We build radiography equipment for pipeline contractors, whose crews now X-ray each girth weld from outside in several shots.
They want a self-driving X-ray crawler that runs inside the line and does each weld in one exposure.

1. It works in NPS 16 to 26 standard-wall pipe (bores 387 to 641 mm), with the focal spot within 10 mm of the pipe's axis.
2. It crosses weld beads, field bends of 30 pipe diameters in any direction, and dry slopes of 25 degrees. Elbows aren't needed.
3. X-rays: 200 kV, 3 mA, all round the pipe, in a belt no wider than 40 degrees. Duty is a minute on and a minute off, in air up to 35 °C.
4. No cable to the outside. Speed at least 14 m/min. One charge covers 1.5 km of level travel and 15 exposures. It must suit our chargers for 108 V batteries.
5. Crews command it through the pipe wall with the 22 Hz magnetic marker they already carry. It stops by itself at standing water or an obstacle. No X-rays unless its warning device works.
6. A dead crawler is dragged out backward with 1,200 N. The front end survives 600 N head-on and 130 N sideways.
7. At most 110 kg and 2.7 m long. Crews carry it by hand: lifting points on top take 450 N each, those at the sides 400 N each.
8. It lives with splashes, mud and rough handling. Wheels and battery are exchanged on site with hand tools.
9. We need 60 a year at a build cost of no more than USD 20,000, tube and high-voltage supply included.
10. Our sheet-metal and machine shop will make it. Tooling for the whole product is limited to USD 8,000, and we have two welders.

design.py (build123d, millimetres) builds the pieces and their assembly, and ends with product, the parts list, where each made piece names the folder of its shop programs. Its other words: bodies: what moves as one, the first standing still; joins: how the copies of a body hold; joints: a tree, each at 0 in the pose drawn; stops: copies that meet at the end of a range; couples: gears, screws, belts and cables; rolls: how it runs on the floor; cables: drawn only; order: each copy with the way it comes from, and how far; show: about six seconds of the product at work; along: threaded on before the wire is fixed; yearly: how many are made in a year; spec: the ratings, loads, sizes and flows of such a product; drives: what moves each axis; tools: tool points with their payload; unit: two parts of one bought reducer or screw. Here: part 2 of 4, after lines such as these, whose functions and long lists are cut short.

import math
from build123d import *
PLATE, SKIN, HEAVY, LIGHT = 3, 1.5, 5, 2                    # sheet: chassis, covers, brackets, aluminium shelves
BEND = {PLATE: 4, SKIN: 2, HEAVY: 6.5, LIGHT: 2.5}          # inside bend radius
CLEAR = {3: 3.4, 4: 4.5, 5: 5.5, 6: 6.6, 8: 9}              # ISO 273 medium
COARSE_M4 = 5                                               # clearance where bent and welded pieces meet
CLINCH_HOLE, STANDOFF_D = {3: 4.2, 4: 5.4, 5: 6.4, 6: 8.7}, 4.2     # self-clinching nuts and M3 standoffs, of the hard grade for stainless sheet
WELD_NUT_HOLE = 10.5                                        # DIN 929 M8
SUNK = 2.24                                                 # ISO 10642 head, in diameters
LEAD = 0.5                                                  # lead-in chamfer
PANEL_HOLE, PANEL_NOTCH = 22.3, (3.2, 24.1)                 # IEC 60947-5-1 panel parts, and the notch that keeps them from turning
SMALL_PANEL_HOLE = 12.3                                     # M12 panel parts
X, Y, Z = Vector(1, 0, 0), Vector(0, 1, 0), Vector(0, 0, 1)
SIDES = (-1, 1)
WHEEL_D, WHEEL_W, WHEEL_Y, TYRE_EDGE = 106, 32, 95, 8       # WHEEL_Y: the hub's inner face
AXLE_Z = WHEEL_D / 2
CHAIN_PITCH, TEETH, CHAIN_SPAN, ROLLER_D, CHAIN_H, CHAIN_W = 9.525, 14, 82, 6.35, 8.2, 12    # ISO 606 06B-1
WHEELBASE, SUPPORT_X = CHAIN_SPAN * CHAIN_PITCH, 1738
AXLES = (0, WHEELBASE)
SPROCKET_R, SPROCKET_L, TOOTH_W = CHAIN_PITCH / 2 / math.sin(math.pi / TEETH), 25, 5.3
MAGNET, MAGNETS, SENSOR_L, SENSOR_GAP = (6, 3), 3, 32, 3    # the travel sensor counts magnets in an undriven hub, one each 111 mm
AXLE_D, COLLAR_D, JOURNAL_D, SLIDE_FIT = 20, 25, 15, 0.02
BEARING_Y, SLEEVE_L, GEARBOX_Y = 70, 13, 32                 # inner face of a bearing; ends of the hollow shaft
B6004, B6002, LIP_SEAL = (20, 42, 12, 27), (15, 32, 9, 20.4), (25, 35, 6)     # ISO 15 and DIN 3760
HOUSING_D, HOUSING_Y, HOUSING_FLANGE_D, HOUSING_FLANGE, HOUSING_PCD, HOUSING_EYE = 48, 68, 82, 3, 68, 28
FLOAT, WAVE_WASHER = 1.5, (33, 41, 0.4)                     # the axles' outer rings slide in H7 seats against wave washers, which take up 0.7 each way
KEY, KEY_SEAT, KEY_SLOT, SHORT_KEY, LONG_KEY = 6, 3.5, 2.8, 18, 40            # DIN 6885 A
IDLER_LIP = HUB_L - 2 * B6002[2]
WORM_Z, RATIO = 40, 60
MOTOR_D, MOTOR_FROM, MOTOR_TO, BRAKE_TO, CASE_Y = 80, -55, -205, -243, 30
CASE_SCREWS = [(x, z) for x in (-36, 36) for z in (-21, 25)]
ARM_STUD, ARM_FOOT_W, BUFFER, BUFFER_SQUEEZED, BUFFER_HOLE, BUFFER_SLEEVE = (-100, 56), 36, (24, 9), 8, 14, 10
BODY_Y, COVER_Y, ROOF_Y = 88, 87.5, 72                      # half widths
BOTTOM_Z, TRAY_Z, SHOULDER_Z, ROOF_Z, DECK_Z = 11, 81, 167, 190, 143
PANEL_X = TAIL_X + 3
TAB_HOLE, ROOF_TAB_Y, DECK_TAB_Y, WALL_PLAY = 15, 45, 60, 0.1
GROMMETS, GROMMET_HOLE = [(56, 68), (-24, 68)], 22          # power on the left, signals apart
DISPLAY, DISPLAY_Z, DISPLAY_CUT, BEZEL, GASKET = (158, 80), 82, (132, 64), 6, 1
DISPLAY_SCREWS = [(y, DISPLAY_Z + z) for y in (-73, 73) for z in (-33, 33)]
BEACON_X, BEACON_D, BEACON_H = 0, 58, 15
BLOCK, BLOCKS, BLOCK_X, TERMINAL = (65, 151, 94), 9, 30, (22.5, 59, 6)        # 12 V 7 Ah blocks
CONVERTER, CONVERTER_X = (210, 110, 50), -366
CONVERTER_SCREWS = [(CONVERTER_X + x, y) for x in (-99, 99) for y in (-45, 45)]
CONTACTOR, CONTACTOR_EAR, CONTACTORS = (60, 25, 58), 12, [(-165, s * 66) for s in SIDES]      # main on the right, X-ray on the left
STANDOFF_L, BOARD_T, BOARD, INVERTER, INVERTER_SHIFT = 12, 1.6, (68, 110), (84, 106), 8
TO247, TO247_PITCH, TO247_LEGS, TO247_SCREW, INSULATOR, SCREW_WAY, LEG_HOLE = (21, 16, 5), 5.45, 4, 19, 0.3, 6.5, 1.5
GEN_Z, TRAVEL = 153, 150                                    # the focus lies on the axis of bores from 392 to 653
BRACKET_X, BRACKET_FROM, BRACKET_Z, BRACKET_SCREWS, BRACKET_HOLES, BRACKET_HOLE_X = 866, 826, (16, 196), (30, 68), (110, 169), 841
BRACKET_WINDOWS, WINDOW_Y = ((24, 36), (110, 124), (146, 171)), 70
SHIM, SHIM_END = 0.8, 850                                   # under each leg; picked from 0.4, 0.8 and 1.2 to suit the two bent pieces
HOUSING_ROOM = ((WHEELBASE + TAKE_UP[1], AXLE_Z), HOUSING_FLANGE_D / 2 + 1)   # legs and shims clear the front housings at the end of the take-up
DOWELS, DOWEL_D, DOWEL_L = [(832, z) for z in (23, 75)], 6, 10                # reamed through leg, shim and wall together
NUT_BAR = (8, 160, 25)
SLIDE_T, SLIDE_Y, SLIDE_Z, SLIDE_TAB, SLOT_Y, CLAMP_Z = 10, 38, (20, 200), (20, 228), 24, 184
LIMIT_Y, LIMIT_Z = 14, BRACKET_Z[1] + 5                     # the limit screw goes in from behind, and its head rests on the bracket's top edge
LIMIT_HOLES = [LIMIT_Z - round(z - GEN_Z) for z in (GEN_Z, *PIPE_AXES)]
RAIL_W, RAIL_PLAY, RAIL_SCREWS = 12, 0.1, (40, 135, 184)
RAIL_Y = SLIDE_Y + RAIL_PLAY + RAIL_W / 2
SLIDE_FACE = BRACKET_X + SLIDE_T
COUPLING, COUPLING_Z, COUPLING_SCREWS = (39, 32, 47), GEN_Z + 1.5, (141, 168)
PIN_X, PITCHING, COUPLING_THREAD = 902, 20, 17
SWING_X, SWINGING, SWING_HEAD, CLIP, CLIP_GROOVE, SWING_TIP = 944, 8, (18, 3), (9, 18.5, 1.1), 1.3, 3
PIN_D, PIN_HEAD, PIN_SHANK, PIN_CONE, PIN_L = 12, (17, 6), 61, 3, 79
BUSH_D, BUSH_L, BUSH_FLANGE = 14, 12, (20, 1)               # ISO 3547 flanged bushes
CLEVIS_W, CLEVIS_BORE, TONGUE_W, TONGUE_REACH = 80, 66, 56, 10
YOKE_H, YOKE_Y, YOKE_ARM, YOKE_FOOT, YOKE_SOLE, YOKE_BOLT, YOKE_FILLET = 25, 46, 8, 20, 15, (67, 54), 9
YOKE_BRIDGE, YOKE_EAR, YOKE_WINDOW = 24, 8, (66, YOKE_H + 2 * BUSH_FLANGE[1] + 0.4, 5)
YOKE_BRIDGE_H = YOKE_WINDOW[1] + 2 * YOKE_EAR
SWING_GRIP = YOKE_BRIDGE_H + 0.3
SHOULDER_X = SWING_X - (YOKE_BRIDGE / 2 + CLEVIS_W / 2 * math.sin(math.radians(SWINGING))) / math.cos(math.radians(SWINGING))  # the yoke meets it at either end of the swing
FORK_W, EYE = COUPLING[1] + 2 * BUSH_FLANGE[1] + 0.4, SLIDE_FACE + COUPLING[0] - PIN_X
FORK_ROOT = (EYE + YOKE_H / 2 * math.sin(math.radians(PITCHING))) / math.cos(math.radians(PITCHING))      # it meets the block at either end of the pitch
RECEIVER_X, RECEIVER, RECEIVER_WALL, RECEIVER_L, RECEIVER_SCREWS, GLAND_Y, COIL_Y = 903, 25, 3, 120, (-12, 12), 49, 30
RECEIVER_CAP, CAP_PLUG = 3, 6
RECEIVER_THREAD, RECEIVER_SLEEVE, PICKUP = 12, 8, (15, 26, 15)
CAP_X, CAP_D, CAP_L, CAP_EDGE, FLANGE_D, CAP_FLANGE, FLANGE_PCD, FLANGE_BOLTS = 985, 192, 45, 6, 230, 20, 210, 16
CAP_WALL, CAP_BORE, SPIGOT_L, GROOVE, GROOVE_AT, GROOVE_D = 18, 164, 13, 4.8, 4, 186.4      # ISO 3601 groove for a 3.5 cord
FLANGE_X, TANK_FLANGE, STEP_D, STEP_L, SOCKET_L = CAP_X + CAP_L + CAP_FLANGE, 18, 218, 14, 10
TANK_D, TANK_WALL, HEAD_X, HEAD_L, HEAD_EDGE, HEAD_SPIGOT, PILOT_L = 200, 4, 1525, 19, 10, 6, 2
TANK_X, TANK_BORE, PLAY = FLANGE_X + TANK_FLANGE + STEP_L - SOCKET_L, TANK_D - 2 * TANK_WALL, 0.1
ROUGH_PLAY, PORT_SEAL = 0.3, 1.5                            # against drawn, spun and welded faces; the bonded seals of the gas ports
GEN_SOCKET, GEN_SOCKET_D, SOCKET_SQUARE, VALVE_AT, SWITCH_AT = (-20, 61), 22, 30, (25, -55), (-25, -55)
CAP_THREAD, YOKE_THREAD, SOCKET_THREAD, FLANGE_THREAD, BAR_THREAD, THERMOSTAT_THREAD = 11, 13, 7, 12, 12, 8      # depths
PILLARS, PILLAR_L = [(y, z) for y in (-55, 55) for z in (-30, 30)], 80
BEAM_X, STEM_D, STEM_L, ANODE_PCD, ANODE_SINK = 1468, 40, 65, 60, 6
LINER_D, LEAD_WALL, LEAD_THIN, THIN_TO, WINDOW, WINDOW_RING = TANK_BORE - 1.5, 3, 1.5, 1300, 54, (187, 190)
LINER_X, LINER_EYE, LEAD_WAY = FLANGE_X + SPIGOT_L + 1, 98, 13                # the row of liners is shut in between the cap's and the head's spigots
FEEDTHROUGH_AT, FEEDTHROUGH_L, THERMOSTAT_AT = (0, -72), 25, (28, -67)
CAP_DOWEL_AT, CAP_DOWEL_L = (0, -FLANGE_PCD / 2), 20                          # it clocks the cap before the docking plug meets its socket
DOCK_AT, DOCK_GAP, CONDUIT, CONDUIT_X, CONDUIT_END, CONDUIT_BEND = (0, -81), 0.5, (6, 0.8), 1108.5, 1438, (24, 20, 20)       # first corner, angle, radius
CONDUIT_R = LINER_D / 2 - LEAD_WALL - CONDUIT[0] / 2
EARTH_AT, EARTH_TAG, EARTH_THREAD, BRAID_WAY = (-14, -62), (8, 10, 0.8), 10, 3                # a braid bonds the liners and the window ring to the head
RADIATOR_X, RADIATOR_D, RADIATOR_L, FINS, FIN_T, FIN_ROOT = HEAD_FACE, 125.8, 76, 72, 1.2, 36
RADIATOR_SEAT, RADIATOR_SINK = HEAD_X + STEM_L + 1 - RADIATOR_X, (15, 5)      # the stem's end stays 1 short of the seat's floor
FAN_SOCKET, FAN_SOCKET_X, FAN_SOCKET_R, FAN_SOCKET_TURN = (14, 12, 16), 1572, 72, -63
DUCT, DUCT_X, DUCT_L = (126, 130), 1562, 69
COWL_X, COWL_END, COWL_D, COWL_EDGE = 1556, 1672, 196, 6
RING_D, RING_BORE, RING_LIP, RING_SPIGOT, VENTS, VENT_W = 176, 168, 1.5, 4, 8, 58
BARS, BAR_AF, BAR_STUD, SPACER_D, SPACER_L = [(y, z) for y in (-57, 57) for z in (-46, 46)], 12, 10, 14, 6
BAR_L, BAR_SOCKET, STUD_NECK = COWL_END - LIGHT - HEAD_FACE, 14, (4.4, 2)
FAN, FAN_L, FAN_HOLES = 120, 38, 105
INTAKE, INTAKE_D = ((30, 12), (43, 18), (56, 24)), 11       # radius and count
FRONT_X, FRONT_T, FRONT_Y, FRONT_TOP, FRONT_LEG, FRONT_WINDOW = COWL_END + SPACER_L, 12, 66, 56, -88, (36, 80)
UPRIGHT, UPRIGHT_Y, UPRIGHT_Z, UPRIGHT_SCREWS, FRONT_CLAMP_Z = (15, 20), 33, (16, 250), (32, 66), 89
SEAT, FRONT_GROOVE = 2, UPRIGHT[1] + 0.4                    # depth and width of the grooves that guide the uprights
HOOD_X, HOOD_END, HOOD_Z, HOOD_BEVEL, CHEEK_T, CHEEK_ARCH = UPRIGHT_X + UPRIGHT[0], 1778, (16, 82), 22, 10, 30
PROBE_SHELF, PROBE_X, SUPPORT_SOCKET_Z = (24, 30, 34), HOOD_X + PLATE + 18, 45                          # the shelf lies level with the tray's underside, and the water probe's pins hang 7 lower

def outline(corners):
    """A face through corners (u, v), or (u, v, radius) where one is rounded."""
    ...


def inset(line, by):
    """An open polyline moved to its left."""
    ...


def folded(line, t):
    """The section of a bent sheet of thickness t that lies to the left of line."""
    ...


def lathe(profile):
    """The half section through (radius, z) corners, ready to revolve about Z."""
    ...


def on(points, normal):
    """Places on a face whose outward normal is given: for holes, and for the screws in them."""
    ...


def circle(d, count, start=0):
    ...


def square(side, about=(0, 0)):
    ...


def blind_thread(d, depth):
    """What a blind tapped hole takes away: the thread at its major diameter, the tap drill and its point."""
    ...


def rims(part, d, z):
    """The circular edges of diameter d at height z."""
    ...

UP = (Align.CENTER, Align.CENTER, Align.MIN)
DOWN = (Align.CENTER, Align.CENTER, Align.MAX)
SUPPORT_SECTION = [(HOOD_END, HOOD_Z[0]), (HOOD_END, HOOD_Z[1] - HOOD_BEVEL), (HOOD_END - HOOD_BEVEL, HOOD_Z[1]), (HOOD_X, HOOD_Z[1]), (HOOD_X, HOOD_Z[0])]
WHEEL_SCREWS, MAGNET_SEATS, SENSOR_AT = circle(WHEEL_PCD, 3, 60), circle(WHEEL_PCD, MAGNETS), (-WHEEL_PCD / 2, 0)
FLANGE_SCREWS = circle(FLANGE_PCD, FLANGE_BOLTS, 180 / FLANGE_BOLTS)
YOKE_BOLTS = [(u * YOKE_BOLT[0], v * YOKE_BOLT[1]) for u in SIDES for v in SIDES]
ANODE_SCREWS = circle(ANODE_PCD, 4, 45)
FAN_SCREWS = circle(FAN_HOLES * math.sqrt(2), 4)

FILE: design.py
# ================================================================ rear slide; x = 0 is the bracket's face
def make_nose_bracket():
    back, side = BRACKET_FROM - BRACKET_X, BODY_Y + SHIM + HEAVY
    with BuildPart() as p:
        extrude(Plane.XY.offset(BRACKET_Z[0]) * folded([(back, -side), (0, -side), (0, side), (back, side)], HEAVY), BRACKET_Z[1] - BRACKET_Z[0])
        fillet(p.edges().filter_by(Axis.Y).group_by(Axis.X)[0], 3)
        with BuildSketch(Plane.YZ):
            for low, high in BRACKET_WINDOWS:
                with Locations((0, (low + high) / 2)):
                    RectangleRounded(2 * WINDOW_Y, high - low, 3)
        extrude(amount=-HEAVY, mode=Mode.SUBTRACT)
        for heights, d in ((BRACKET_SCREWS, CLEAR[8]), (BRACKET_HOLES, CLEAR[6])):
            with Locations(on([(BRACKET_HOLE_X - BRACKET_X, 0, z) for z in heights], Y)):
                Hole(d / 2)
        with Locations(on([(x - BRACKET_X, 0, z) for x, z in DOWELS], Y)):
            Hole(DOWEL_D / 2)
        (x, z), room = HOUSING_ROOM
        with Locations(on([(x - BRACKET_X, 0, z)], Y)):
            Cylinder(room, 3 * side, mode=Mode.SUBTRACT)
        with Locations(on([(0, s * RAIL_Y, z) for s in SIDES for z in RAIL_SCREWS], X)):
            Hole(5 / 2, HEAVY)
        with Locations(on([(0, s * SLOT_Y, CLAMP_Z) for s in SIDES], X)):
            Hole(7 / 2, HEAVY)
    return p.part


def make_bracket_shim():
    """Lying flat: x and y are the car's x and z."""
    with BuildPart() as p:
        with BuildSketch():
            with Locations((BRACKET_FROM, BRACKET_Z[0])):
                RectangleRounded(SHIM_END - BRACKET_FROM, TRAY_Z - BRACKET_Z[0], 2, align=(Align.MIN, Align.MIN))
            for places, d in (([(BRACKET_HOLE_X, z) for z in BRACKET_SCREWS], CLEAR[8]), (DOWELS, CLEAR[DOWEL_D])):
                with Locations(*places):
                    Circle(d / 2, mode=Mode.SUBTRACT)
            with Locations(HOUSING_ROOM[0]):
                Circle(HOUSING_ROOM[1], mode=Mode.SUBTRACT)
        extrude(amount=SHIM / 2, both=True)
    return p.part


def make_nut_bar():    # welded behind the bracket's top: it takes the clamp bolts, and the twist of the raised slide
    with BuildPart() as p:
        with Locations((0, 0, BRACKET_Z[1])):
            Box(*NUT_BAR, align=(Align.MAX, Align.CENTER, Align.MAX))
        with Locations(on([(0, s * SLOT_Y, CLAMP_Z) for s in SIDES], X)):
            Hole(6 / 2)
        with Locations(on([(0, s * RAIL_Y, RAIL_SCREWS[-1]) for s in SIDES], X)):
            Hole(CLEAR[5] / 2)
    return p.part


def make_guide_rail():
    with BuildPart() as p:
        with Locations((0, 0, SLIDE_Z[0])):
            Box(SLIDE_T, RAIL_W, BRACKET_Z[1] - SLIDE_Z[0], align=(Align.MIN, Align.CENTER, Align.MIN))
        with Locations(on([(SLIDE_T, 0, z) for z in RAIL_SCREWS], X)):
            Hole(CLEAR[5] / 2)
    return p.part


def make_slide_plate():
    """Lying flat: x and y are the car's y and z, and z = 0 slides on the bracket."""
    half = [(SLIDE_Y, SLIDE_Z[0], 3), (SLIDE_Y, SLIDE_Z[1], 3), (SLIDE_TAB[0], SLIDE_Z[1], 7), (*SLIDE_TAB, 3)]
    with BuildPart() as p:
        extrude(outline(half + [(-u, v, r) for u, v, r in half[::-1]]), SLIDE_T)
        with BuildSketch():
            with Locations(*[(s * SLOT_Y, CLAMP_Z - TRAVEL / 2) for s in SIDES]):
                SlotOverall(TRAVEL + 6, CLEAR[6], rotation=90)
            with Locations(*[(LIMIT_Y, z) for z in LIMIT_HOLES]):
                Circle(6 / 2)
        extrude(amount=SLIDE_T, mode=Mode.SUBTRACT)
        with Locations(on([(0, z, 0) for z in COUPLING_SCREWS], -Z)):
            CounterSinkHole(CLEAR[8] / 2, 8 * SUNK / 2, SLIDE_T, 90)
    return p.part


def make_coupling_block():
    long, wide, high = COUPLING
    with BuildPart() as p:
        Box(long, wide, high, align=(Align.MIN, Align.CENTER, Align.CENTER))
        with Locations(on([(PIN_X - SLIDE_FACE, wide / 2, GEN_Z - COUPLING_Z)], Y)):
            Hole(BUSH_D / 2)
        chamfer(p.edges().filter_by(GeomType.CIRCLE), LEAD)
        with Locations(on([(0, 0, z - COUPLING_Z) for z in COUPLING_SCREWS], -X)):
            add(blind_thread(8, COUPLING_THREAD), mode=Mode.SUBTRACT)
        with Locations(*[(RECEIVER_X - SLIDE_FACE, y, high / 2) for y in RECEIVER_SCREWS]):
            add(blind_thread(4, RECEIVER_THREAD), mode=Mode.SUBTRACT)
    return p.part


def make_clevis():
    """About the pin on the y axis, which goes in from the right and screws into the left cheek; its tongue carries the yoke's upright pin."""
    shoulder, swing = SHOULDER_X - PIN_X, SWING_X - PIN_X
    with BuildPart() as p:
        with Locations((-EYE, 0, 0)):
            Box(EYE + shoulder, CLEVIS_W, YOKE_H, align=(Align.MIN, Align.CENTER, Align.CENTER))
        Box(swing + TONGUE_REACH, TONGUE_W, YOKE_H, align=(Align.MIN, Align.CENTER, Align.CENTER))
        with Locations((swing, 0, 0)):
            Hole(BUSH_D / 2)
        chamfer(p.edges().filter_by(GeomType.CIRCLE), LEAD)
        with Locations((FORK_ROOT, 0, 0)):
            Box(FORK_ROOT + EYE, FORK_W, YOKE_H, align=(Align.MAX, Align.CENTER, Align.CENTER), mode=Mode.SUBTRACT)
        with Locations(on([(0, -CLEVIS_W / 2, 0)], -Y)):
            Hole(10 / 2, CLEVIS_W)
            add(turned([(0, 0), (PIN_D / 2 + LEAD, 0), (PIN_D / 2, -LEAD), (PIN_D / 2, -CLEVIS_BORE), (0, -CLEVIS_BORE - PIN_D / 2 / math.tan(math.radians(59)))]), mode=Mode.SUBTRACT)
    return p.part


def make_coupling_pin():    # the one piece that comes out to part the generator from the car; a cone leads from its thread up to its shank
    (flats, high), r, tip = PIN_HEAD, PIN_D / 2 - SLIDE_FIT, 10 / 2
    with BuildPart() as p:
        with BuildSketch():
            RegularPolygon(flats / 2, 6, major_radius=False)
        extrude(amount=-high)
        revolve(lathe([(0, 0), (r, 0), (r, PIN_SHANK), (tip, PIN_SHANK + PIN_CONE), (tip, PIN_L), (0, PIN_L)]), Axis.Z)
        chamfer(rims(p, 2 * tip, PIN_L), 2.5 * LEAD)
    return p.part


def make_swing_pin():    # its head lies on z = 0, and a clip under the yoke keeps it in
    (d, high), r, groove = SWING_HEAD, PIN_D / 2 - SLIDE_FIT, CLIP[0] / 2
    end = -SWING_GRIP - CLIP_GROOVE - SWING_TIP
    with BuildPart() as p:
        revolve(lathe([(0, high), (d / 2, high), (d / 2, 0), (r, 0), (r, -SWING_GRIP), (groove, -SWING_GRIP), (groove, end + SWING_TIP), (r, end + SWING_TIP), (r, end), (0, end)]), Axis.Z)
        chamfer(rims(p, 2 * r, end), 2 * LEAD)
    return p.part


def make_yoke():
    """About the generator's axis; x = 0 is the end cap's face. Two upright feet, two arms past the gauge, and a bridge round the clevis's tongue."""
    swing, (tip, bolt), inner = SWING_X - CAP_X, YOKE_BOLT, YOKE_Y - YOKE_ARM
    front, edge, half = swing + YOKE_BRIDGE / 2, tip - YOKE_FOOT / 2, YOKE_H / 2
    with BuildPart() as p:
        with BuildSketch(Plane.YZ):
            add(outline([(inner, -half), (edge, -half, YOKE_FILLET), (edge, -bolt), (tip, -bolt), (tip, bolt), (edge, bolt), (edge, half, YOKE_FILLET), (inner, half)]))
            with Locations((tip, 0)):
                SlotCenterToCenter(2 * bolt, YOKE_FOOT, rotation=90)
        extrude(amount=-YOKE_SOLE)
        with Locations((0, inner, 0)):
            Box(-front, YOKE_ARM, YOKE_H, align=(Align.MAX, Align.MIN, Align.CENTER))
        mirror(about=Plane.XZ)
        with BuildSketch(Plane.YZ.offset(front)):
            Rectangle(2 * YOKE_Y, YOKE_BRIDGE_H)
            RectangleRounded(*YOKE_WINDOW, mode=Mode.SUBTRACT)
        extrude(amount=-YOKE_BRIDGE)
        with Locations(on([(0, y, z) for y, z in YOKE_BOLTS], X)):
            Hole(CLEAR[6] / 2, YOKE_SOLE)
        with Locations((swing, 0, YOKE_BRIDGE_H / 2)):
            CounterSinkHole(PIN_D / 2, PIN_D / 2 + LEAD, YOKE_BRIDGE_H, 90)
    return p.part


def make_receiver_case():
    with BuildPart() as p:
        Box(RECEIVER, RECEIVER_L, RECEIVER)
        Box(RECEIVER - 2 * RECEIVER_WALL, RECEIVER_L, RECEIVER - 2 * RECEIVER_WALL, mode=Mode.SUBTRACT)
        with Locations(*[(0, y) for y in RECEIVER_SCREWS]):
            Hole(CLEAR[4] / 2)
        with Locations(*[(0, y, RECEIVER / 2) for y in RECEIVER_SCREWS]):    # each screw clamps the lower wall through a sleeve
            Hole(RECEIVER_SLEEVE / 2 + PLAY, RECEIVER_WALL)
        with Locations((0, GLAND_Y, RECEIVER / 2)):
            Hole(8 / 2, RECEIVER_WALL)
    return p.part


def make_receiver_cap():
    plug = RECEIVER - 2 * RECEIVER_WALL - ROUGH_PLAY
    with BuildPart() as p:
        Box(RECEIVER, RECEIVER, RECEIVER_CAP, align=UP)
        with BuildSketch():
            RectangleRounded(plug, plug, 2)
        extrude(amount=-CAP_PLUG)
    return p.part


# ================================================================ generator; z is its axis, x and y are the car's y and z
def make_end_cap():
    neck, face, spigot = CAP_L, CAP_L + CAP_FLANGE, (TANK_BORE - ROUGH_PLAY) / 2
    end, groove = face + SPIGOT_L, face + GROOVE_AT
    with BuildPart() as p:
        revolve(lathe([(0, 0), (CAP_D / 2, 0, CAP_EDGE), (CAP_D / 2, neck, 1.5), (FLANGE_D / 2, neck, 2), (FLANGE_D / 2, face), (spigot, face), (spigot, groove),
                       (GROOVE_D / 2, groove), (GROOVE_D / 2, groove + GROOVE), (spigot, groove + GROOVE), (spigot, end), (CAP_BORE / 2, end), (CAP_BORE / 2, CAP_WALL, 3), (0, CAP_WALL)]), Axis.Z)
        chamfer(rims(p, 2 * spigot, end) + rims(p, CAP_BORE, end) + rims(p, FLANGE_D, face), 2 * LEAD)
        with Locations(*[(x, y, face) for x, y in FLANGE_SCREWS]):
            Hole(CLEAR[6] / 2, CAP_FLANGE)
        with Locations((*CAP_DOWEL_AT, face)):
            Hole((DOWEL_D + 2 * PLAY) / 2, CAP_DOWEL_L / 2 + 1)
        with Locations((*GEN_SOCKET, CAP_WALL)):
            Hole(GEN_SOCKET_D / 2, CAP_WALL)
        with Locations((0, 0, CAP_WALL), (*VALVE_AT, CAP_WALL)):    # M10 x 1 for the gauge and the fill valve
            Hole(10 / 2, CAP_WALL)
        with Locations(on([(x, y, 0) for x, y in YOKE_BOLTS], -Z)):
            add(blind_thread(6, YOKE_THREAD), mode=Mode.SUBTRACT)
        with Locations(*[(x, y, CAP_WALL) for x, y in PILLARS + [SWITCH_AT]]):
            add(blind_thread(6, CAP_THREAD), mode=Mode.SUBTRACT)
        with Locations(on([(x, y, 0) for x, y in square(SOCKET_SQUARE, GEN_SOCKET)], -Z)):
            add(blind_thread(3, SOCKET_THREAD), mode=Mode.SUBTRACT)
    return p.part


def make_tank_flange():
    end, socket = TANK_FLANGE + STEP_L, TANK_D / 2 + ROUGH_PLAY
    with BuildPart() as p:
        revolve(lathe([(TANK_BORE / 2, 0), (FLANGE_D / 2, 0), (FLANGE_D / 2, TANK_FLANGE, 2), (STEP_D / 2, TANK_FLANGE, 1.5), (STEP_D / 2, end, 3), (socket, end),
                       (socket, end - SOCKET_L), (TANK_BORE / 2, end - SOCKET_L)]), Axis.Z)
        chamfer(rims(p, TANK_BORE, 0) + rims(p, FLANGE_D, 0), 2 * LEAD)
        with Locations(on([(x, y, 0) for x, y in FLANGE_SCREWS], -Z)):
            add(blind_thread(6, FLANGE_THREAD), mode=Mode.SUBTRACT)
        r, deep = DOWEL_D / 2, CAP_DOWEL_L / 2 + 1
        with Locations(CAP_DOWEL_AT):
            add(turned([(0, 0), (r, 0), (r, deep), (0, deep + r / math.tan(math.radians(59)))]), mode=Mode.SUBTRACT)
    return p.part


def make_tank_tube():
    with BuildPart() as p:
        Cylinder(TANK_D / 2, HEAD_X - TANK_X, align=UP)
        Hole(TANK_BORE / 2)
    return p.part


def make_tank_head():
    face, spigot, pilot = HEAD_L + PILOT_L, TANK_BORE / 2 - ROUGH_PLAY, RING_BORE / 2 - PLAY
    with BuildPart() as p:
        revolve(lathe([(STEM_D / 2 + PLAY, 0), (spigot - 6, 0, 1.5), (spigot - 6, -HEAD_SPIGOT), (spigot, -HEAD_SPIGOT), (spigot, 0), (TANK_D / 2, 0), (TANK_D / 2, HEAD_L, HEAD_EDGE),
                       (pilot, HEAD_L), (pilot, face), (STEM_D / 2 + PLAY, face)]), Axis.Z)
        chamfer(rims(p, 2 * spigot, -HEAD_SPIGOT) + rims(p, 2 * pilot, face) + rims(p, STEM_D + 2 * PLAY, 0), LEAD)
        # holes under the cowl
        with Locations(*[(x, y, face) for x, y in ANODE_SCREWS]):
            CounterBoreHole(CLEAR[5] / 2, 5, ANODE_SINK, face)
        with Locations((*FEEDTHROUGH_AT, face)):
            Hole(10 / 2, face)
        with Locations(*[(x, y, face) for x, y in BARS]):
            add(blind_thread(6, BAR_THREAD), mode=Mode.SUBTRACT)
        with Locations((*THERMOSTAT_AT, face)):
            add(blind_thread(4, THERMOSTAT_THREAD), mode=Mode.SUBTRACT)
        with Locations(on([(*EARTH_AT, 0)], -Z)):
            add(blind_thread(4, EARTH_THREAD), mode=Mode.SUBTRACT)
    return p.part


def make_radiator():    # a length of sunflower profile, on the anode's stem and against the head, with thermal paste on both
    with BuildPart() as p:
        with BuildSketch():
            RegularPolygon(FIN_ROOT, FINS, major_radius=False, rotation=180 / FINS)
            with PolarLocations(RADIATOR_D / 4, FINS):
                Rectangle(RADIATOR_D / 2, FIN_T)
        extrude(amount=RADIATOR_L)
        Cylinder((STEM_D + PLAY) / 2, RADIATOR_SEAT, align=UP, mode=Mode.SUBTRACT)
        with Locations((0, 0, RADIATOR_L)):
            CounterBoreHole(CLEAR[8] / 2, RADIATOR_SINK[0] / 2, RADIATOR_SINK[1])
        chamfer(rims(p, STEM_D + PLAY, 0), 2 * LEAD)
    return p.part


def make_air_duct():    # round the fins, up to the fan: all the air has to pass between them
    return ring(*DUCT, DUCT_L)


def make_window_ring():    # keeps the two lead liners apart, and so sets the beam's window
    return ring(*WINDOW_RING, WINDOW)


CONDUIT_DROP = CONDUIT_R + DOCK_AT[1]
CONDUIT_CORNERS = [(0, 0), (0, CONDUIT_BEND[0]), (-CONDUIT_DROP, CONDUIT_BEND[0] + CONDUIT_DROP / math.tan(math.radians(CONDUIT_BEND[1]))), (-CONDUIT_DROP, CONDUIT_END - CONDUIT_X)]


def make_conduit():    # from the docking plug out to the sleeve's wall, and along it to the beam's window
    d, wall = CONDUIT
    with BuildPart() as p:
        with BuildLine() as path:
            FilletPolyline(*[(0, y, z) for y, z in CONDUIT_CORNERS], radius=CONDUIT_BEND[2])
        with BuildSketch():
            Circle(d / 2)
            Circle(d / 2 - wall, mode=Mode.SUBTRACT)
        sweep(path=path.line)
    return p.part


def make_vent_ring():
    """The dark ring between tank and cowl: it centres the cowl and lets the cooling air out."""
    gap, spigot = COWL_X - HEAD_X - HEAD_L, COWL_D / 2 - LIGHT - ROUGH_PLAY
    with BuildPart() as p:
        revolve(lathe([(RING_BORE / 2, 0), (RING_D / 2, 0), (RING_D / 2, gap - RING_LIP), (COWL_D / 2 - 1, gap - RING_LIP), (COWL_D / 2 - 1, gap), (spigot, gap),
                       (spigot, gap + RING_SPIGOT), (RING_BORE / 2, gap + RING_SPIGOT)]), Axis.Z)
        chamfer(rims(p, 2 * spigot, gap + RING_SPIGOT) + rims(p, RING_BORE, 0), LEAD)
        with BuildSketch():    # vents between eight posts
            with PolarLocations(RING_BORE / 2, VENTS):
                Rectangle(RING_D - RING_BORE + 8, VENT_W)
        extrude(amount=gap - RING_LIP, mode=Mode.SUBTRACT)
    return p.part


def make_cowl():
    """z runs backward from its face."""
    long, r = COWL_END - COWL_X, COWL_D / 2
    with BuildPart() as p:
        revolve(lathe([(0, 0), (r, 0, COWL_EDGE), (r, long), (r - LIGHT, long), (r - LIGHT, LIGHT, COWL_EDGE - LIGHT), (0, LIGHT)]), Axis.Z)
        with BuildSketch():
            with Locations(*BARS):
                Circle(CLEAR[6] / 2)
            with Locations(*FAN_SCREWS):
                Circle(CLEAR[4] / 2)
            for radius, count in INTAKE:
                with PolarLocations(radius, count):
                    Circle(INTAKE_D / 2)
        extrude(amount=LIGHT, mode=Mode.SUBTRACT)
    return p.part


def make_spacer_bar():    # carries the generator's front end through the cowl
    neck, relief = STUD_NECK[0] / 2, STUD_NECK[1]
    with BuildPart() as p:
        with BuildSketch():
            RegularPolygon(BAR_AF / 2, 6, major_radius=False)
        extrude(amount=BAR_L)
        revolve(lathe([(0, 0), (neck, 0), (neck, -relief), (6 / 2, -relief), (6 / 2, 6 / 2 - neck - BAR_STUD), (neck, -BAR_STUD), (0, -BAR_STUD)]), Axis.Z)
        with Locations((0, 0, BAR_L)):
            add(blind_thread(6, BAR_SOCKET), mode=Mode.SUBTRACT)
    return p.part


def make_plate_spacer():
    with BuildPart() as p:
        Cylinder(SPACER_D / 2, SPACER_L, align=UP)
        Hole(CLEAR[6] / 2)
        chamfer(rims(p, SPACER_D, 0) + rims(p, SPACER_D, SPACER_L), LEAD)
    return p.part


def make_front_plate():
    leg = UPRIGHT_Y + UPRIGHT[1] / 2 + 4
    half = [(leg, FRONT_LEG, 3), (leg, -FRONT_TOP, 7), (FRONT_Y, -FRONT_TOP, 8), (FRONT_Y, FRONT_TOP, 8)]
    with BuildPart() as p:
        extrude(outline(half + [(-u, v, r) for u, v, r in half[::-1]]), FRONT_T)
        with BuildSketch():
            RectangleRounded(*FRONT_WINDOW, 7)
            with Locations(*BARS):
                Circle(CLEAR[6] / 2)
            with Locations(*[(s * UPRIGHT_Y, FRONT_CLAMP_Z - GEN_Z) for s in SIDES]):
                Circle(6 / 2)
        extrude(amount=FRONT_T, mode=Mode.SUBTRACT)
        with Locations(*[(s * UPRIGHT_Y, 0, FRONT_T) for s in SIDES]):
            Box(FRONT_GROOVE, -4 * FRONT_LEG, 2 * SEAT, mode=Mode.SUBTRACT)
    return p.part


# ================================================================ front support
SLOT_ENDS = (FRONT_CLAMP_Z - 3, FRONT_CLAMP_Z + TRAVEL + 4)     # the limit screw's tip reaches 1 into the slot


def make_upright():
    with BuildPart() as p:
        with Locations((0, 0, UPRIGHT_Z[0])):
            Box(*UPRIGHT, UPRIGHT_Z[1] - UPRIGHT_Z[0], align=(Align.MIN, Align.CENTER, Align.MIN))
        with BuildSketch(Plane.YZ):
            with Locations((0, sum(SLOT_ENDS) / 2)):
                SlotOverall(SLOT_ENDS[1] - SLOT_ENDS[0], CLEAR[6], rotation=90)
        extrude(amount=UPRIGHT[0], mode=Mode.SUBTRACT)
        with Locations(on([(0, 0, z) for z in UPRIGHT_SCREWS], -X)):
            CounterSinkHole(CLEAR[5] / 2, 5 * SUNK / 2, UPRIGHT[0], 90)
        with Locations((UPRIGHT[0] / 2, 0, UPRIGHT_Z[1])):
            Hole(4 / 2, UPRIGHT_Z[1] - SLOT_ENDS[1] + 3)
    return p.part


def make_support_hood():
    """x = 0 at the support's axle."""
    with BuildPart() as p:
        extrude(Plane.XZ * folded([(x - SUPPORT_X, z) for x, z in SUPPORT_SECTION], PLATE), BODY_Y, both=True)
        with Locations(on([(HOOD_X - SUPPORT_X, s * UPRIGHT_Y, z) for s in SIDES for z in UPRIGHT_SCREWS], -X)):
            Hole(CLEAR[5] / 2, PLATE)
        with Locations(on([(HOOD_X - SUPPORT_X, 0, SUPPORT_SOCKET_Z)], -X)):
            Hole(SMALL_PANEL_HOLE / 2, PLATE)
    return p.part


def make_probe_shelf():    # welded inside the hood's rear wall at x = 0; the water probe hangs through its foot
    wide, long, top = PROBE_SHELF
    with BuildPart() as p:
        extrude(Plane.XZ * folded([(0, top), (0, BOTTOM_Z), (long, BOTTOM_Z)], PLATE), wide / 2, both=True)
        with Locations((PROBE_X - HOOD_X - PLATE, 0, BOTTOM_Z + PLATE)):    # M12 x 1 for the water probe: a nut couldn't be reached in the hood
            Hole(12 / 2, PLATE)
    return p.part


def make_support_cheek():
    """About the axle; x and y are the car's x and z."""
    inner = inset([(x - SUPPORT_X, z - AXLE_Z) for x, z in SUPPORT_SECTION], PLATE + WALL_PLAY)
    low, arch = HOOD_Z[0] - AXLE_Z, CHEEK_ARCH - AXLE_Z
    with BuildPart() as p:
        extrude(outline([inner[0], *[(*c, BEND[PLATE]) for c in inner[1:-1]], inner[-1], (-24, low), (-12, arch, 5), (12, arch, 5), (24, low)]), CHEEK_T / 2, both=True)
        Hole((AXLE_D + PLAY) / 2)
        with Locations(SENSOR_AT):    # M8 x 1 for the travel sensor
            Hole(8 / 2)
        with Locations(on([(0, arch, 0)], -Y)):
            Hole(6 / 2, -arch)
    return p.part


# ================================================================ standard parts
def screw(d, length, head, key, sink):
    """head: its half section, from the shank's rim to the axis; key and sink: the hexagon socket."""
    with BuildPart() as p:
        revolve(lathe([(0, -length), (0.4 * d, -length), (d / 2, 0.1 * d - length), *head]), Axis.Z)
        with BuildSketch(Plane.XY.offset(head[-1][1])):
            RegularPolygon(key / 2, 6, major_radius=False)
        extrude(amount=-sink, mode=Mode.SUBTRACT)
    return p.part


def make_cap_screw(d, length):    # ISO 4762
    r, key = {3: (2.75, 2.5), 4: (3.5, 3), 5: (4.25, 4), 6: (5, 5), 8: (6.5, 6)}[d]
    return screw(d, length, [(d / 2, 0), (r, 0), (r, 0.9 * d), (r - 0.1 * d, d), (0, d)], key, 0.55 * d)


def make_button_screw(d, length):    # ISO 7380
    r, key = {3: (2.85, 2), 4: (3.8, 2.5), 5: (4.75, 3), 6: (5.25, 4), 8: (7, 5)}[d]
    return screw(d, length, [(d / 2, 0), (r, 0), (r, 0.08 * d), (0.85 * r, 0.3 * d), (0.62 * key, 0.55 * d), (0, 0.55 * d)], key, 0.35 * d)


def make_sunk_screw(d, length):    # ISO 10642
    return screw(d, length, [(d / 2, -d * (SUNK - 1) / 2), (d * SUNK / 2, 0), (0, 0)], d - 2, 0.38 * d)


def make_set_screw(d, length):    # ISO 4026
    return screw(d, length, [(d / 2, 0), (0, 0)], d / 2, 0.6 * d)

def hexagon(flats, high, bore=0, shank=0, length=0):
    """A nut or hexagon head on z = 0, with a bore or a shank below it."""
    with BuildPart() as p:
        with BuildSketch():
            RegularPolygon(flats / 2, 6, major_radius=False)
        extrude(amount=high)
        if shank:
            Cylinder(shank / 2, length, align=DOWN)
        if bore:
            Hole(bore / 2)
    return p.part


def turned(profile):
    with BuildPart() as p:
        revolve(lathe(profile), Axis.Z)
    return p.part


def ring(bore, outside, width):
    return turned([(bore / 2, 0), (outside / 2, 0), (outside / 2, width), (bore / 2, width)])


def make_clinch_nut(d):
    r, high = {3: (3.15, 1.5), 4: (3.95, 2), 5: (4.35, 2), 6: (5.5, 4)}[d]
    return turned([(d / 2, -0.9), (CLINCH_HOLE[d] / 2, -0.9), (CLINCH_HOLE[d] / 2, 0), (r, 0), (r, high), (d / 2, high)])


def make_lock_nut(d):    # ISO 10511
    flats, metal, high = {4: (7, 3.2, 5), 5: (8, 4.7, 6.2), 6: (10, 5.2, 7)}[d]
    with BuildPart() as p:
        add(hexagon(flats, metal))
        revolve(lathe([(0, metal), (0.47 * flats, metal), (0.4 * flats, high), (0, high)]), Axis.Z)
        Hole(d / 2)
    return p.part


def make_weld_nut():    # DIN 929 M8
    return hexagon(14, 6.5, 8, WELD_NUT_HOLE - PLAY, 0.9)


def make_stud(d, length):    # self-clinching, flush head
    return turned([(0, 0), (d / 2, 0), (d / 2, length - 0.12 * d), (0.38 * d, length), (0, length)])


def make_flanged_bush():    # its flange lies on z = 0
    (flange, t), r = BUSH_FLANGE, PIN_D / 2
    return turned([(r, t - BUSH_L), (BUSH_D / 2, t - BUSH_L), (BUSH_D / 2, 0), (flange / 2, 0), (flange / 2, t), (r + t, t), (r, 0)])


def make_dowel(length):    # ISO 2338 m6
    r, lead = DOWEL_D / 2, DOWEL_D / 10
    return turned([(0, 0), (r - lead, 0), (r, lead), (r, length - lead), (r - lead, length), (0, length)])


def make_clip():    # DIN 6799, open toward x
    groove, outside, t = CLIP
    with BuildPart() as p:
        with BuildSketch():
            Circle(outside / 2)
            Circle(groove / 2, mode=Mode.SUBTRACT)
            Rectangle(outside, 0.85 * groove, align=(Align.MIN, Align.CENTER), mode=Mode.SUBTRACT)
        extrude(amount=t)
    return p.part


def make_torque_buffer():    # on the arm's face, with its collar in the arm's hole; at its free height
    (d, high), bore, collar = BUFFER, BUFFER_SLEEVE / 2, 2
    return turned([(bore, -collar), (BUFFER_HOLE / 2, -collar), (BUFFER_HOLE / 2, 0), (d / 2, 0), (d / 2 - 2, high), (bore, high)])


def make_wave_washer():    # as fitted, and a little into both faces that it presses on
    (bore, outside, t), into = WAVE_WASHER, 0.1
    crests = [(k * outside / 4, -into if k % 2 else FLOAT + into - t) for k in range(-4, 5)]
    with BuildPart() as p:
        with BuildSketch(Plane.XZ):
            with BuildLine():
                under, over = Spline(crests, tangents=(X, X)), Spline([(x, z + t) for x, z in crests], tangents=(X, X))
                Line(under @ 0, over @ 0)
                Line(under @ 1, over @ 1)
            make_face()
        extrude(amount=outside, both=True)
        Cylinder(outside / 2, 4 * FLOAT, mode=Mode.INTERSECT)
        Cylinder(bore / 2, 4 * FLOAT, mode=Mode.SUBTRACT)
    return p.part


def make_o_ring(bore, cord):
    with BuildPart() as p:
        Torus((bore + cord) / 2, cord / 2)
    return p.part


def make_lip_seal():
    bore, outside, wide = LIP_SEAL[0] / 2, LIP_SEAL[1] / 2, LIP_SEAL[2]
    return turned([(outside, 0), (outside, wide), (bore + 1, wide), (bore, 2), (bore + 1.5, 1), (bore + 2.2, wide - 1.5), (outside - 1.2, wide - 1.5), (outside - 1.2, 0)])


def make_key(length):
    with BuildPart() as p:
        with BuildSketch(Plane.YZ.offset(AXLE_D / 2 - KEY_SEAT)):
            SlotOverall(length, KEY, rotation=90)
        extrude(amount=KEY)
    return p.part


def make_grommet():
    r = GROMMET_HOLE / 2
    return turned([(7.5, -2), (r + 1.2, -2), (r + 1.2, 0), (r, 0), (r, PLATE), (r + 3, PLATE), (r + 3, PLATE + 2), (7.5, PLATE + 2)])


# ================================================================ bought drive
def make_sprocket():
    with BuildPart() as p:
        with BuildSketch():
            Circle(23.15)
            with PolarLocations(SPROCKET_R, TEETH, 180 / TEETH):
                Circle(ROLLER_D / 2 + 0.05, mode=Mode.SUBTRACT)
                Polygon((-1.2, -2.95), (3, -4.9), (3, 4.9), (-1.2, 2.95), align=None, mode=Mode.SUBTRACT)
        extrude(amount=TOOTH_W)
        Cylinder(15.5, SPROCKET_L, align=UP)
        Hole((AXLE_D + SLIDE_FIT) / 2)    # H8: it passes over the bearing seat
        Box(AXLE_D / 2 + KEY_SLOT, KEY, SPROCKET_L, align=(Align.MIN, Align.CENTER, Align.MIN), mode=Mode.SUBTRACT)
    return p.part


def make_chain():
    """In the x-y plane, round the origin and the front sprocket."""
    wrap = [p for p in circle(2 * SPROCKET_R, TEETH, 90) if p[0] < -1]
    rollers = [(k * CHAIN_PITCH, s * SPROCKET_R) for k in range(CHAIN_SPAN + 1) for s in SIDES] + wrap + [(WHEELBASE - x, y) for x, y in wrap]
    with BuildPart() as p:
        with BuildSketch(Plane.XY.offset(-CHAIN_W / 2), Plane.XY.offset(2.9)):
            with Locations((WHEELBASE / 2, 0)):
                SlotCenterToCenter(WHEELBASE, 2 * SPROCKET_R + CHAIN_H)
                SlotCenterToCenter(WHEELBASE, 2 * SPROCKET_R - CHAIN_H, mode=Mode.SUBTRACT)
        extrude(amount=CHAIN_W / 2 - 2.9)
        with Locations(*rollers):
            Cylinder(ROLLER_D / 2, 2 * 2.9)
    return p.part


WORM_AXIS = Plane.YZ.shift_origin((0, 0, WORM_Z))


def make_gear_case():
    with BuildPart() as p:
        with BuildSketch(Plane.XZ):
            with Locations((0, 15)):
                RectangleRounded(90, 104, 8)
        extrude(amount=CASE_Y, both=True)
        with BuildSketch(WORM_AXIS.offset(MOTOR_FROM)):
            Circle(MOTOR_D / 2)
        extrude(amount=10)
        with Locations(WORM_AXIS.offset(MOTOR_FROM)):
            Cylinder(12, 80, align=UP, mode=Mode.SUBTRACT)
            Cylinder(6.03, 94, align=UP, mode=Mode.SUBTRACT)
        with Locations(Plane.XZ):
            Cylinder(33.5, 28, mode=Mode.SUBTRACT)
            Hole(15.03)
        with Locations(on([(x, CASE_Y, z) for x, z in CASE_SCREWS], Y)):
            Hole(6 / 2, 12)
    return p.part


def make_worm_wheel():
    with BuildPart() as p:
        Cylinder(15, 2 * GEARBOX_Y)
        Cylinder(31, 27.9)
        Hole((AXLE_D + SLIDE_FIT) / 2)    # H8: it passes over the bearing seat
        Box(AXLE_D / 2 + KEY_SLOT, KEY, 2 * GEARBOX_Y, align=(Align.MIN, Align.CENTER, Align.CENTER), mode=Mode.SUBTRACT)
    return p.part


def make_motor_stator():
    r = MOTOR_D / 2
    with BuildPart() as p:
        revolve(lathe([(6.03, MOTOR_TO), (r, MOTOR_TO), (r, MOTOR_FROM), (6.03, MOTOR_FROM), (6.03, MOTOR_FROM - 10), (36, MOTOR_FROM - 10), (36, MOTOR_FROM - 22), (26.6, MOTOR_FROM - 22),
                       (26.6, MOTOR_TO + 42), (36, MOTOR_TO + 42), (36, MOTOR_TO + 10), (6.03, MOTOR_TO + 10)]), Axis.Z)
        with Locations(Plane.YZ.shift_origin((0, 0, MOTOR_TO + 24)).offset(r - 2), Plane.YZ.shift_origin((0, 0, MOTOR_TO + 24)).offset(-r - 6)):
            Cylinder(8, 8, align=UP)    # brush caps
    return p.part


def make_motor_rotor():
    """Brake disc, commutator, armature and worm on one shaft."""
    steps = [(BRAKE_TO + 8, 6), (MOTOR_TO - 8, 30), (MOTOR_TO - 3, 6), (MOTOR_TO + 10.1, 8), (MOTOR_TO + 14, 14), (MOTOR_TO + 36, 26), (MOTOR_FROM - 16, 8), (MOTOR_FROM - 10.1, 6), (-18, 8.8), (18, 6), (38, 0)]
    return turned([(0, steps[0][0]), *[c for (z, r), (to, _) in zip(steps, steps[1:]) for c in ((r, z), (r, to))], (0, steps[-1][0])])


def make_motor_brake():
    return turned([(6.5, MOTOR_TO), (MOTOR_D / 2, MOTOR_TO), (MOTOR_D / 2, BRAKE_TO, 3), (0, BRAKE_TO), (0, BRAKE_TO + 6), (6.5, BRAKE_TO + 6), (6.5, MOTOR_TO - 8.2),
                   (31, MOTOR_TO - 8.2), (31, MOTOR_TO - 2.8), (6.5, MOTOR_TO - 2.8)])


# ================================================================ bought electrics; z = 0 is the panel's outer face
def make_battery_block():
    with BuildPart() as p:
        Box(*BLOCK, align=UP)
        fillet(p.edges().filter_by(Axis.Z), 3)
        with Locations(*[(s * TERMINAL[0], TERMINAL[1], BLOCK[2]) for s in SIDES]):
            Box(0.8, 4.8, TERMINAL[2], align=UP)
    return p.part


def make_converter():
    long, wide, high = CONVERTER
    with BuildPart() as p:
        Box(long, wide, LIGHT, align=UP)
        Box(long - 30, wide, high, align=UP)
        with Locations((long / 2 - 15, 0, high)):
            Box(15, 70, 24, align=(Align.MIN, Align.CENTER, Align.MAX))    # terminal strip, high above the floor
        with Locations(*[(x - CONVERTER_X, y, LIGHT) for x, y in CONVERTER_SCREWS]):
            Hole(CLEAR[4] / 2, LIGHT)
    return p.part


def make_contactor():
    long, wide, _ = CONTACTOR
    with BuildPart() as p:
        Box(*CONTACTOR, align=UP)
        Box(long + 2 * CONTACTOR_EAR, wide, LIGHT, align=UP)
        with Locations(*[(s * (long + CONTACTOR_EAR) / 2, 0, LIGHT) for s in SIDES]):
            Hole(COARSE_M4 / 2, LIGHT)
    return p.part


def make_to247(*legs):
    """On its back, with its legs bent up through the board."""
    rise = STANDOFF_L - LIGHT - INSULATOR + BOARD_T + 1
    with BuildPart() as p:
        with Locations((-TO247_LEGS, 0, 0)):
            Box(*TO247, align=(Align.MAX, Align.CENTER, Align.MIN))
        for k in legs:
            extrude(Plane.XZ.offset(k * TO247_PITCH) * outline([(-TO247_LEGS, 2.4), (0.3, 2.4), (0.3, rise), (-0.3, rise), (-0.3, 3), (-TO247_LEGS, 3)]), 0.6, both=True)
        with Locations((-TO247_SCREW, 0, 0)):
            Hole(CLEAR[3] / 2)
    return p.part


def make_insulator():
    with BuildPart() as p:
        with Locations((1 - TO247_LEGS, 0, 0)):
            Box(TO247[0] + 2, TO247[1] + 0.8, INSULATOR, align=(Align.MAX, Align.CENTER, Align.MAX))
        with Locations((-TO247_SCREW, 0, 0)):
            Hole(CLEAR[3] / 2)
    return p.part


KEYPAD, LCD, LCD_AT = (144, 66), (96, 16), (-14, 17)
KEYS = [(x, y) for x in (-52, -27, -2, 23) for y in (-6, -22)] + [(56, y) for y in (20, 0, -20)]


def make_display_case():
    with BuildPart() as p:
        with BuildSketch():
            RectangleRounded(*DISPLAY, 3)
        extrude(amount=BEZEL)
        chamfer(p.edges().group_by(Axis.Z)[-1], 1.5)
        with BuildSketch():
            RectangleRounded(DISPLAY_CUT[0] - 1, DISPLAY_CUT[1] - 1, 2)
        extrude(amount=-26)
        with Locations(on([(y, z - DISPLAY_Z, 0) for y, z in DISPLAY_SCREWS], -Z)):
            Hole(3 / 2, 5)
    return p.part


def make_display_keypad():
    with BuildPart() as p:
        with BuildSketch(Plane.XY.offset(BEZEL)):
            RectangleRounded(*KEYPAD, 2)
            with Locations(LCD_AT):
                Rectangle(*LCD, mode=Mode.SUBTRACT)
        extrude(amount=0.6)
        with BuildSketch(Plane.XY.offset(BEZEL)):
            with Locations(*KEYS):
                RectangleRounded(17, 11, 2)
        extrude(amount=1.4)
    return p.part


def make_display_window():
    with BuildPart() as p:
        with Locations((*LCD_AT, BEZEL)):
            Box(*LCD, 0.5, align=UP)
    return p.part


def keyed(profile):
    """A panel part with the lug that lies in its hole's notch."""
    wide, over = PANEL_NOTCH
    with BuildPart() as p:
        revolve(lathe(profile), Axis.Z)
        Box(wide - 0.3, over - PANEL_HOLE / 2 - 0.3, 1.2, align=(Align.CENTER, Align.MIN, Align.MAX))
    return p.part


def make_stop_button():
    return keyed([(0, -34), (9, -34), (9, -14), (11, -14), (11, 0), (14, 0), (14, 5), (9, 5), (9, 9), (15, 9), (15, 17, 4), (0, 17)])


def make_key_switch():
    return keyed([(0, -32), (9, -32), (9, -14), (11, -14), (11, 0), (13.5, 0), (13.5, 3), (11, 6), (0, 6)])


def make_switch_key():
    """The key in its lock, with the spare on its ring."""
    with BuildPart() as p:
        with BuildSketch(Plane.YZ):
            with Locations((0, 22), (-29, 26)):
                Circle(10)
            with Locations((0, 10)):
                Rectangle(8, 8)
            with Locations((-48, 26)):
                Rectangle(24, 7)
        extrude(amount=1, both=True)
        with Locations((0, -14.5, 26)):
            Torus(10, 0.8)
    return p.part


def make_fuse_holder():
    return turned([(0, -32), (4.5, -32), (4.5, -14), (6, -14), (6, 0), (8, 0), (8, 3), (6.5, 3), (6.5, 13, 1), (0, 13)])


def make_beacon():
    r = BEACON_D / 2
    return turned([(0, -14), (11, -14), (11, 0), (r, 0), (r, BEACON_H, 3), (r - 6, BEACON_H), (r - 6, 4), (0, 4)])


def make_sounder():
    r = BEACON_D / 2 - 6
    return turned([(0, 4), (r, 4), (r, BEACON_H + 2, 1.5), (1.5, BEACON_H + 2), (1.5, BEACON_H - 1), (0, BEACON_H - 1)])


PLUG_L, SOCKET_BACK = 48, 18


def make_panel_socket():
    return keyed([(0, -SOCKET_BACK), (7, -SOCKET_BACK), (7, -12), (11, -12), (11, 0), (15, 0), (15, 3), (11, 3), (11, 13), (8, 13), (8, 5), (0, 5)])


def make_plug():
    return turned([(0, 6), (7.9, 6), (7.9, 13), (11, 13), (11, 4), (13.5, 4), (13.5, 18), (10.5, 20), (10.5, 36), (9, 38), (8, PLUG_L), (0, PLUG_L)])


def make_water_probe():
    with BuildPart() as p:
        Cylinder(9, 3, align=UP)
        Cylinder(6, 16, align=DOWN)
        with Locations((-3, 0, 3), (3, 0, 3)):
            Cylinder(1, 4, align=UP)
    return p.part


def make_travel_sensor():    # its tip at z = 0
    return turned([(0, -SENSOR_L), (8 / 2, -SENSOR_L), (8 / 2, 0), (0, 0)])


def make_magnet():
    return turned([(0, 0), (MAGNET[0] / 2, 0), (MAGNET[0] / 2, MAGNET[1]), (0, MAGNET[1])])


def make_support_socket():
    return turned([(0, -12), (6, -12), (6, 0), (8, 0), (8, 3), (8 / 2, 3), (8 / 2, 3 + LEAD_PLUG[2]), (0, 3 + LEAD_PLUG[2])])


def make_pickup_coil():    # wound about z
    with BuildPart() as p:
        Box(*PICKUP)
    return p.part


def make_receiver_gland():
    with BuildPart() as p:
        add(hexagon(11, 4, shank=8, length=5))
        Cylinder(5, 14, align=UP)
        Hole(2)
    return p.part


# ================================================================ bought parts of the generator
def make_generator_socket():
    with BuildPart() as p:
        with BuildSketch():
            RectangleRounded(38, 38, 4)
            with Locations(*square(SOCKET_SQUARE)):
                Circle(CLEAR[3] / 2, mode=Mode.SUBTRACT)
        extrude(amount=3)
        revolve(lathe([(0, -CAP_WALL - 4), (10.9, -CAP_WALL - 4), (10.9, 0), (11, 0), (11, 13), (8, 13), (8, 5), (0, 5)]), Axis.Z)
        add(ring(24, 29.4, 1.5), mode=Mode.SUBTRACT)
    return p.part


def make_gauge():
    return turned([(0, -12), (5, -12), (5, 0), (8, 0), (8, 6), (20, 6), (20, 26), (18, 26), (18, 23), (0, 23)])


def make_gauge_glass():
    return turned([(0, 23), (18, 23), (18, 25), (0, 25)])


def make_fill_valve():
    with BuildPart() as p:
        add(hexagon(14, 7, shank=10, length=12))
        Cylinder(5, 20, align=UP)
    return p.part


def make_pressure_switch():    # the stud only holds it; its port, at the free end, is open to the tank's gas
    return turned([(0, -8), (3, -8), (3, 0), (11, 0), (11, 24, 2), (4, 24), (4, 29), (1.5, 29), (1.5, 18), (0, 18)])


def make_thermostat():
    return turned([(0, -6), (2, -6), (2, 0), (8, 0), (8, 11, 1), (0, 11)])


def make_feedthrough():    # with a socket at either end
    with BuildPart() as p:
        add(hexagon(14, 8, shank=10, length=FEEDTHROUGH_L))
        with Locations((0, 0, -FEEDTHROUGH_L - LEAD_PLUG[2])):
            Cylinder(8 / 2, FEEDTHROUGH_L + 8 + 2 * LEAD_PLUG[2], align=UP)
    return p.part


def make_fan_socket():    # its saddle lies on the air duct, toward -x
    high, wide, long = FAN_SOCKET
    with BuildPart() as p:
        with Locations((wide / 2, 0)):
            Box(high, wide, long, align=(Align.MAX, Align.CENTER, Align.MIN))
        Cylinder(8 / 2, long + LEAD_PLUG[2], align=UP)
        with Locations((-FAN_SOCKET_R, 0)):
            Cylinder(DUCT[1] / 2, long, align=UP, mode=Mode.SUBTRACT)
    return p.part


def make_earth_tag():
    d, long, t = EARTH_TAG
    with BuildPart() as p:
        with BuildSketch():
            Circle(d / 2)
            Rectangle(d / 2, long + 2, align=(Align.CENTER, Align.MAX))
            Circle(4.3 / 2, mode=Mode.SUBTRACT)
        extrude(amount=-t)
    return p.part


def make_pillar():
    with BuildPart() as p:
        add(hexagon(10, PILLAR_L, shank=6, length=9))
        with Locations((0, 0, PILLAR_L)):
            Hole(6 / 2, 14)
    return p.part


# The high-voltage unit; z = 0 is its base plate's back. The voltage rises along the cascade, on the tank's axis, so no lead carries it:
# the shield stands 50 from the liner, 44 from the conduit and 175 from the plate, and the gas bears about 10 kV/mm at its edge, a quarter of its strength.
BASE_D, BASE_T, FERRITE, FERRITE_LEG, CASCADE_D, CASCADE_L, STAGES, SHIELD = 178, 5, (84, 28, 60), 24, 70, 175, 10, (84, 32)
WINDING, LEAD_PLUG, CASCADE_FOOT = (56, 34), (12, 25, 8), BASE_T + LEAD_WALL


def make_transformer_core():
    with BuildPart() as p:
        with BuildSketch():
            Circle(BASE_D / 2)
            with Locations(*PILLARS):
                Circle(CLEAR[6] / 2, mode=Mode.SUBTRACT)
        extrude(amount=BASE_T)
        with Locations(DOCK_AT):
            Cylinder(8 / 2, CASCADE_FOOT + LEAD_PLUG[2], align=UP)
        Box(*FERRITE, align=DOWN)
        with Locations(*[(s * (FERRITE[0] / 4), 0, -FERRITE[2] / 2) for s in SIDES]):
            Box(FERRITE[0] / 2 - FERRITE_LEG, FERRITE[1], FERRITE[2] - FERRITE_LEG, mode=Mode.SUBTRACT)
    return p.part


def make_transformer_coil():
    with BuildPart() as p:
        with Locations((0, 0, -FERRITE[2] / 2)):
            Cylinder(WINDING[0] / 2, WINDING[1])
            Box(FERRITE_LEG, FERRITE[1], WINDING[1], mode=Mode.SUBTRACT)
    return p.part


def make_docking_plug():    # crimped on the conduit; its cone finds the socket as the tank is closed
    (d, long, socket), bore, tube = LEAD_PLUG, 8 / 2 + PLAY, CONDUIT[0] / 2
    return turned([(0, socket), (bore, socket), (bore, 3), (d / 2 - 0.4, 0), (d / 2, 0), (d / 2, long, 2), (tube, long), (tube, long - socket), (0, long - socket)])


def make_lead_plug():
    d, long, socket = LEAD_PLUG
    return turned([(0, socket), (8 / 2, socket), (8 / 2, 0), (d / 2, 0), (d / 2, long, 2), (0, long)])


def make_lead_disc():    # its rim overlaps the rear liner, as the focus sees them
    with BuildPart() as p:
        with BuildSketch(Plane.XY.offset(BASE_T)):
            Circle(BASE_D / 2)
            with Locations(*PILLARS):
                Circle(11 / 2, mode=Mode.SUBTRACT)
            with Locations(DOCK_AT):
                Circle(8 / 2, mode=Mode.SUBTRACT)
        extrude(amount=LEAD_WALL)
    return p.part


def make_cascade():    # potted, with a grading ring at each stage
    with BuildPart() as p:
        with Locations((0, 0, CASCADE_FOOT)):
            Cylinder(CASCADE_D / 2, CASCADE_L, align=UP)
        with Locations(*[(0, 0, CASCADE_FOOT + CASCADE_L * k / STAGES) for k in range(1, STAGES)]):
            Torus(CASCADE_D / 2, 5)
    return p.part


def make_corona_shield():    # its cup finds the cathode's cap as the tank is closed; the sprung contacts in it are then pressed in by 3 of their 6
    foot, (d, long), tip = CASCADE_FOOT + CASCADE_L, SHIELD, HEAD_X - TUBE_L - TRANSFORMER_X
    return turned([(0, foot), (d / 2, foot, long / 2 - 1), (d / 2, foot + long, long / 2 - 1), (16, foot + long, 5), (16, tip - 3), (9, tip - 3), (9, tip), (0, tip)])


def make_rear_lead_liner():
    r, step, long = LINER_D / 2, THIN_TO - LINER_X, BEAM_X - WINDOW / 2 - LINER_X
    return turned([(r - LEAD_THIN, 0), (r, 0), (r, long - 1), (r - 1, long), (r - LEAD_WALL, long), (r - LEAD_WALL, step), (r - LEAD_THIN, step - 10)])


def make_front_lead_liner():    # a cup round the anode's flange
    r, long = LINER_D / 2, HEAD_X - HEAD_SPIGOT - BEAM_X - WINDOW / 2
    with BuildPart() as p:
        revolve(lathe([(r - LEAD_WALL, 0), (r, 0), (r, long - 1), (r - 1, long), (LINER_EYE / 2, long), (LINER_EYE / 2, long - LEAD_WALL), (r - LEAD_WALL, long - LEAD_WALL)]), Axis.Z)
        with Locations((*FEEDTHROUGH_AT, long)):
            Hole(LEAD_WAY / 2, LEAD_WALL)
        with Locations((EARTH_AT[0], EARTH_AT[1] - EARTH_TAG[1], long)):
            Hole(BRAID_WAY / 2, LEAD_WALL)
    return p.part


TUBE_L, ANODE_FLANGE, FOCUS = 235, 14, BEAM_X - HEAD_X


def make_tube_anode():    # cone target, flange and stem
    with BuildPart() as p:
        revolve(lathe([(0, FOCUS - 4), (18, FOCUS + 4), (18, -ANODE_FLANGE - 4), (37, -ANODE_FLANGE - 4), (37, -ANODE_FLANGE - 2), (34, -ANODE_FLANGE - 2),
                       (34, -ANODE_FLANGE), (48, -ANODE_FLANGE), (48, 0), (42, 0), (42, -2.3), (38, -2.3), (38, 0), (STEM_D / 2, 0),
                       (STEM_D / 2, STEM_L), (0, STEM_L)]), Axis.Z)
        with Locations(*ANODE_SCREWS):
            Hole(5 / 2, 12)
        with Locations((0, 0, STEM_L)):
            Hole(8 / 2, 20)
    return p.part


def make_tube_envelope():
    back = 15 - TUBE_L
    return turned([(34, -ANODE_FLANGE), (40, -ANODE_FLANGE), (40, back, 16), (9, back), (9, back + 2), (38, back + 2, 14), (38, -ANODE_FLANGE - 2), (34, -ANODE_FLANGE - 2)])


def make_tube_cathode():
    return turned([(0, -TUBE_L), (12, -TUBE_L), (12, 15 - TUBE_L), (9, 15 - TUBE_L), (9, 17 - TUBE_L), (12, 17 - TUBE_L), (12, FOCUS - 70),
                   (20, FOCUS - 66), (20, FOCUS - 24, 4), (8, FOCUS - 24), (8, FOCUS - 32), (0, FOCUS - 32)])


def make_fan_frame():    # z runs backward from the cowl's face
    with BuildPart() as p:
        with BuildSketch():
            RectangleRounded(FAN, FAN, 6, rotation=45)
            Circle(58, mode=Mode.SUBTRACT)
            with Locations(*FAN_SCREWS):
                Circle(4.4 / 2, mode=Mode.SUBTRACT)
        extrude(amount=FAN_L)
        with BuildSketch(Plane.XY.offset(FAN_L)):
            Circle(22)
            with PolarLocations(39, 4):
                Rectangle(40, 5)
        extrude(amount=-4)
        with Locations((0, 0, 12)):
            Cylinder(6, FAN_L - 12, align=UP)
    return p.part


def make_fan_rotor():
    with BuildPart() as p:
        with Locations((0, 0, 5)):
            Cylinder(22, FAN_L - 9.1, align=UP)
        with Locations((0, 0, 19)), PolarLocations(36, 7):
            Box(38, 32, 1.5, rotation=(42, 0, 0))
        with Locations((0, 0, 11.9)):
            Cylinder(6.03, FAN_L, align=UP, mode=Mode.SUBTRACT)
    return p.part


# ================================================================ places
def axial(x, side=1, y=0):
    """On the axle at x, y from the middle, with z pointing out to that side."""
    return Pos(x, side * y, AXLE_Z) * Rot(-90 * side, 0, 0)


def along(x, y=0, z=0, way=1):
    """On the generator, at y and z from its axis, with z pointing forward or backward."""
    return Plane((x, y, GEN_Z + z), x_dir=Y * way, z_dir=X * way).location


def on_tail(y, z, out=0):
    return Plane((PANEL_X - out, y, z), x_dir=-Y, z_dir=-X).location


def behind(place, t):
    """The place of a nut behind a panel of thickness t."""
    return place * Pos(0, 0, -t) * Rot(180, 0, 0)


# the order of copies: rear right, rear left, front right, front left, support right, support left
WHEELS = [axial(x, s, WHEEL_Y) for x in (*AXLES, SUPPORT_X) for s in SIDES]
DRIVEN, IDLERS = WHEELS[:4], WHEELS[4:]
HOUSINGS = [axial(x, s, HOUSING_Y) for x in AXLES for s in SIDES]
BEARINGS = [axial(x, s, BEARING_Y) for x in AXLES for s in SIDES]
IDLER_BEARINGS = [w * Pos(0, 0, IDLER_LIP + k * B6002[2]) for w in IDLERS for k in range(2)]
MOTOR = Pos(0, 0, AXLE_Z) * WORM_AXIS.location
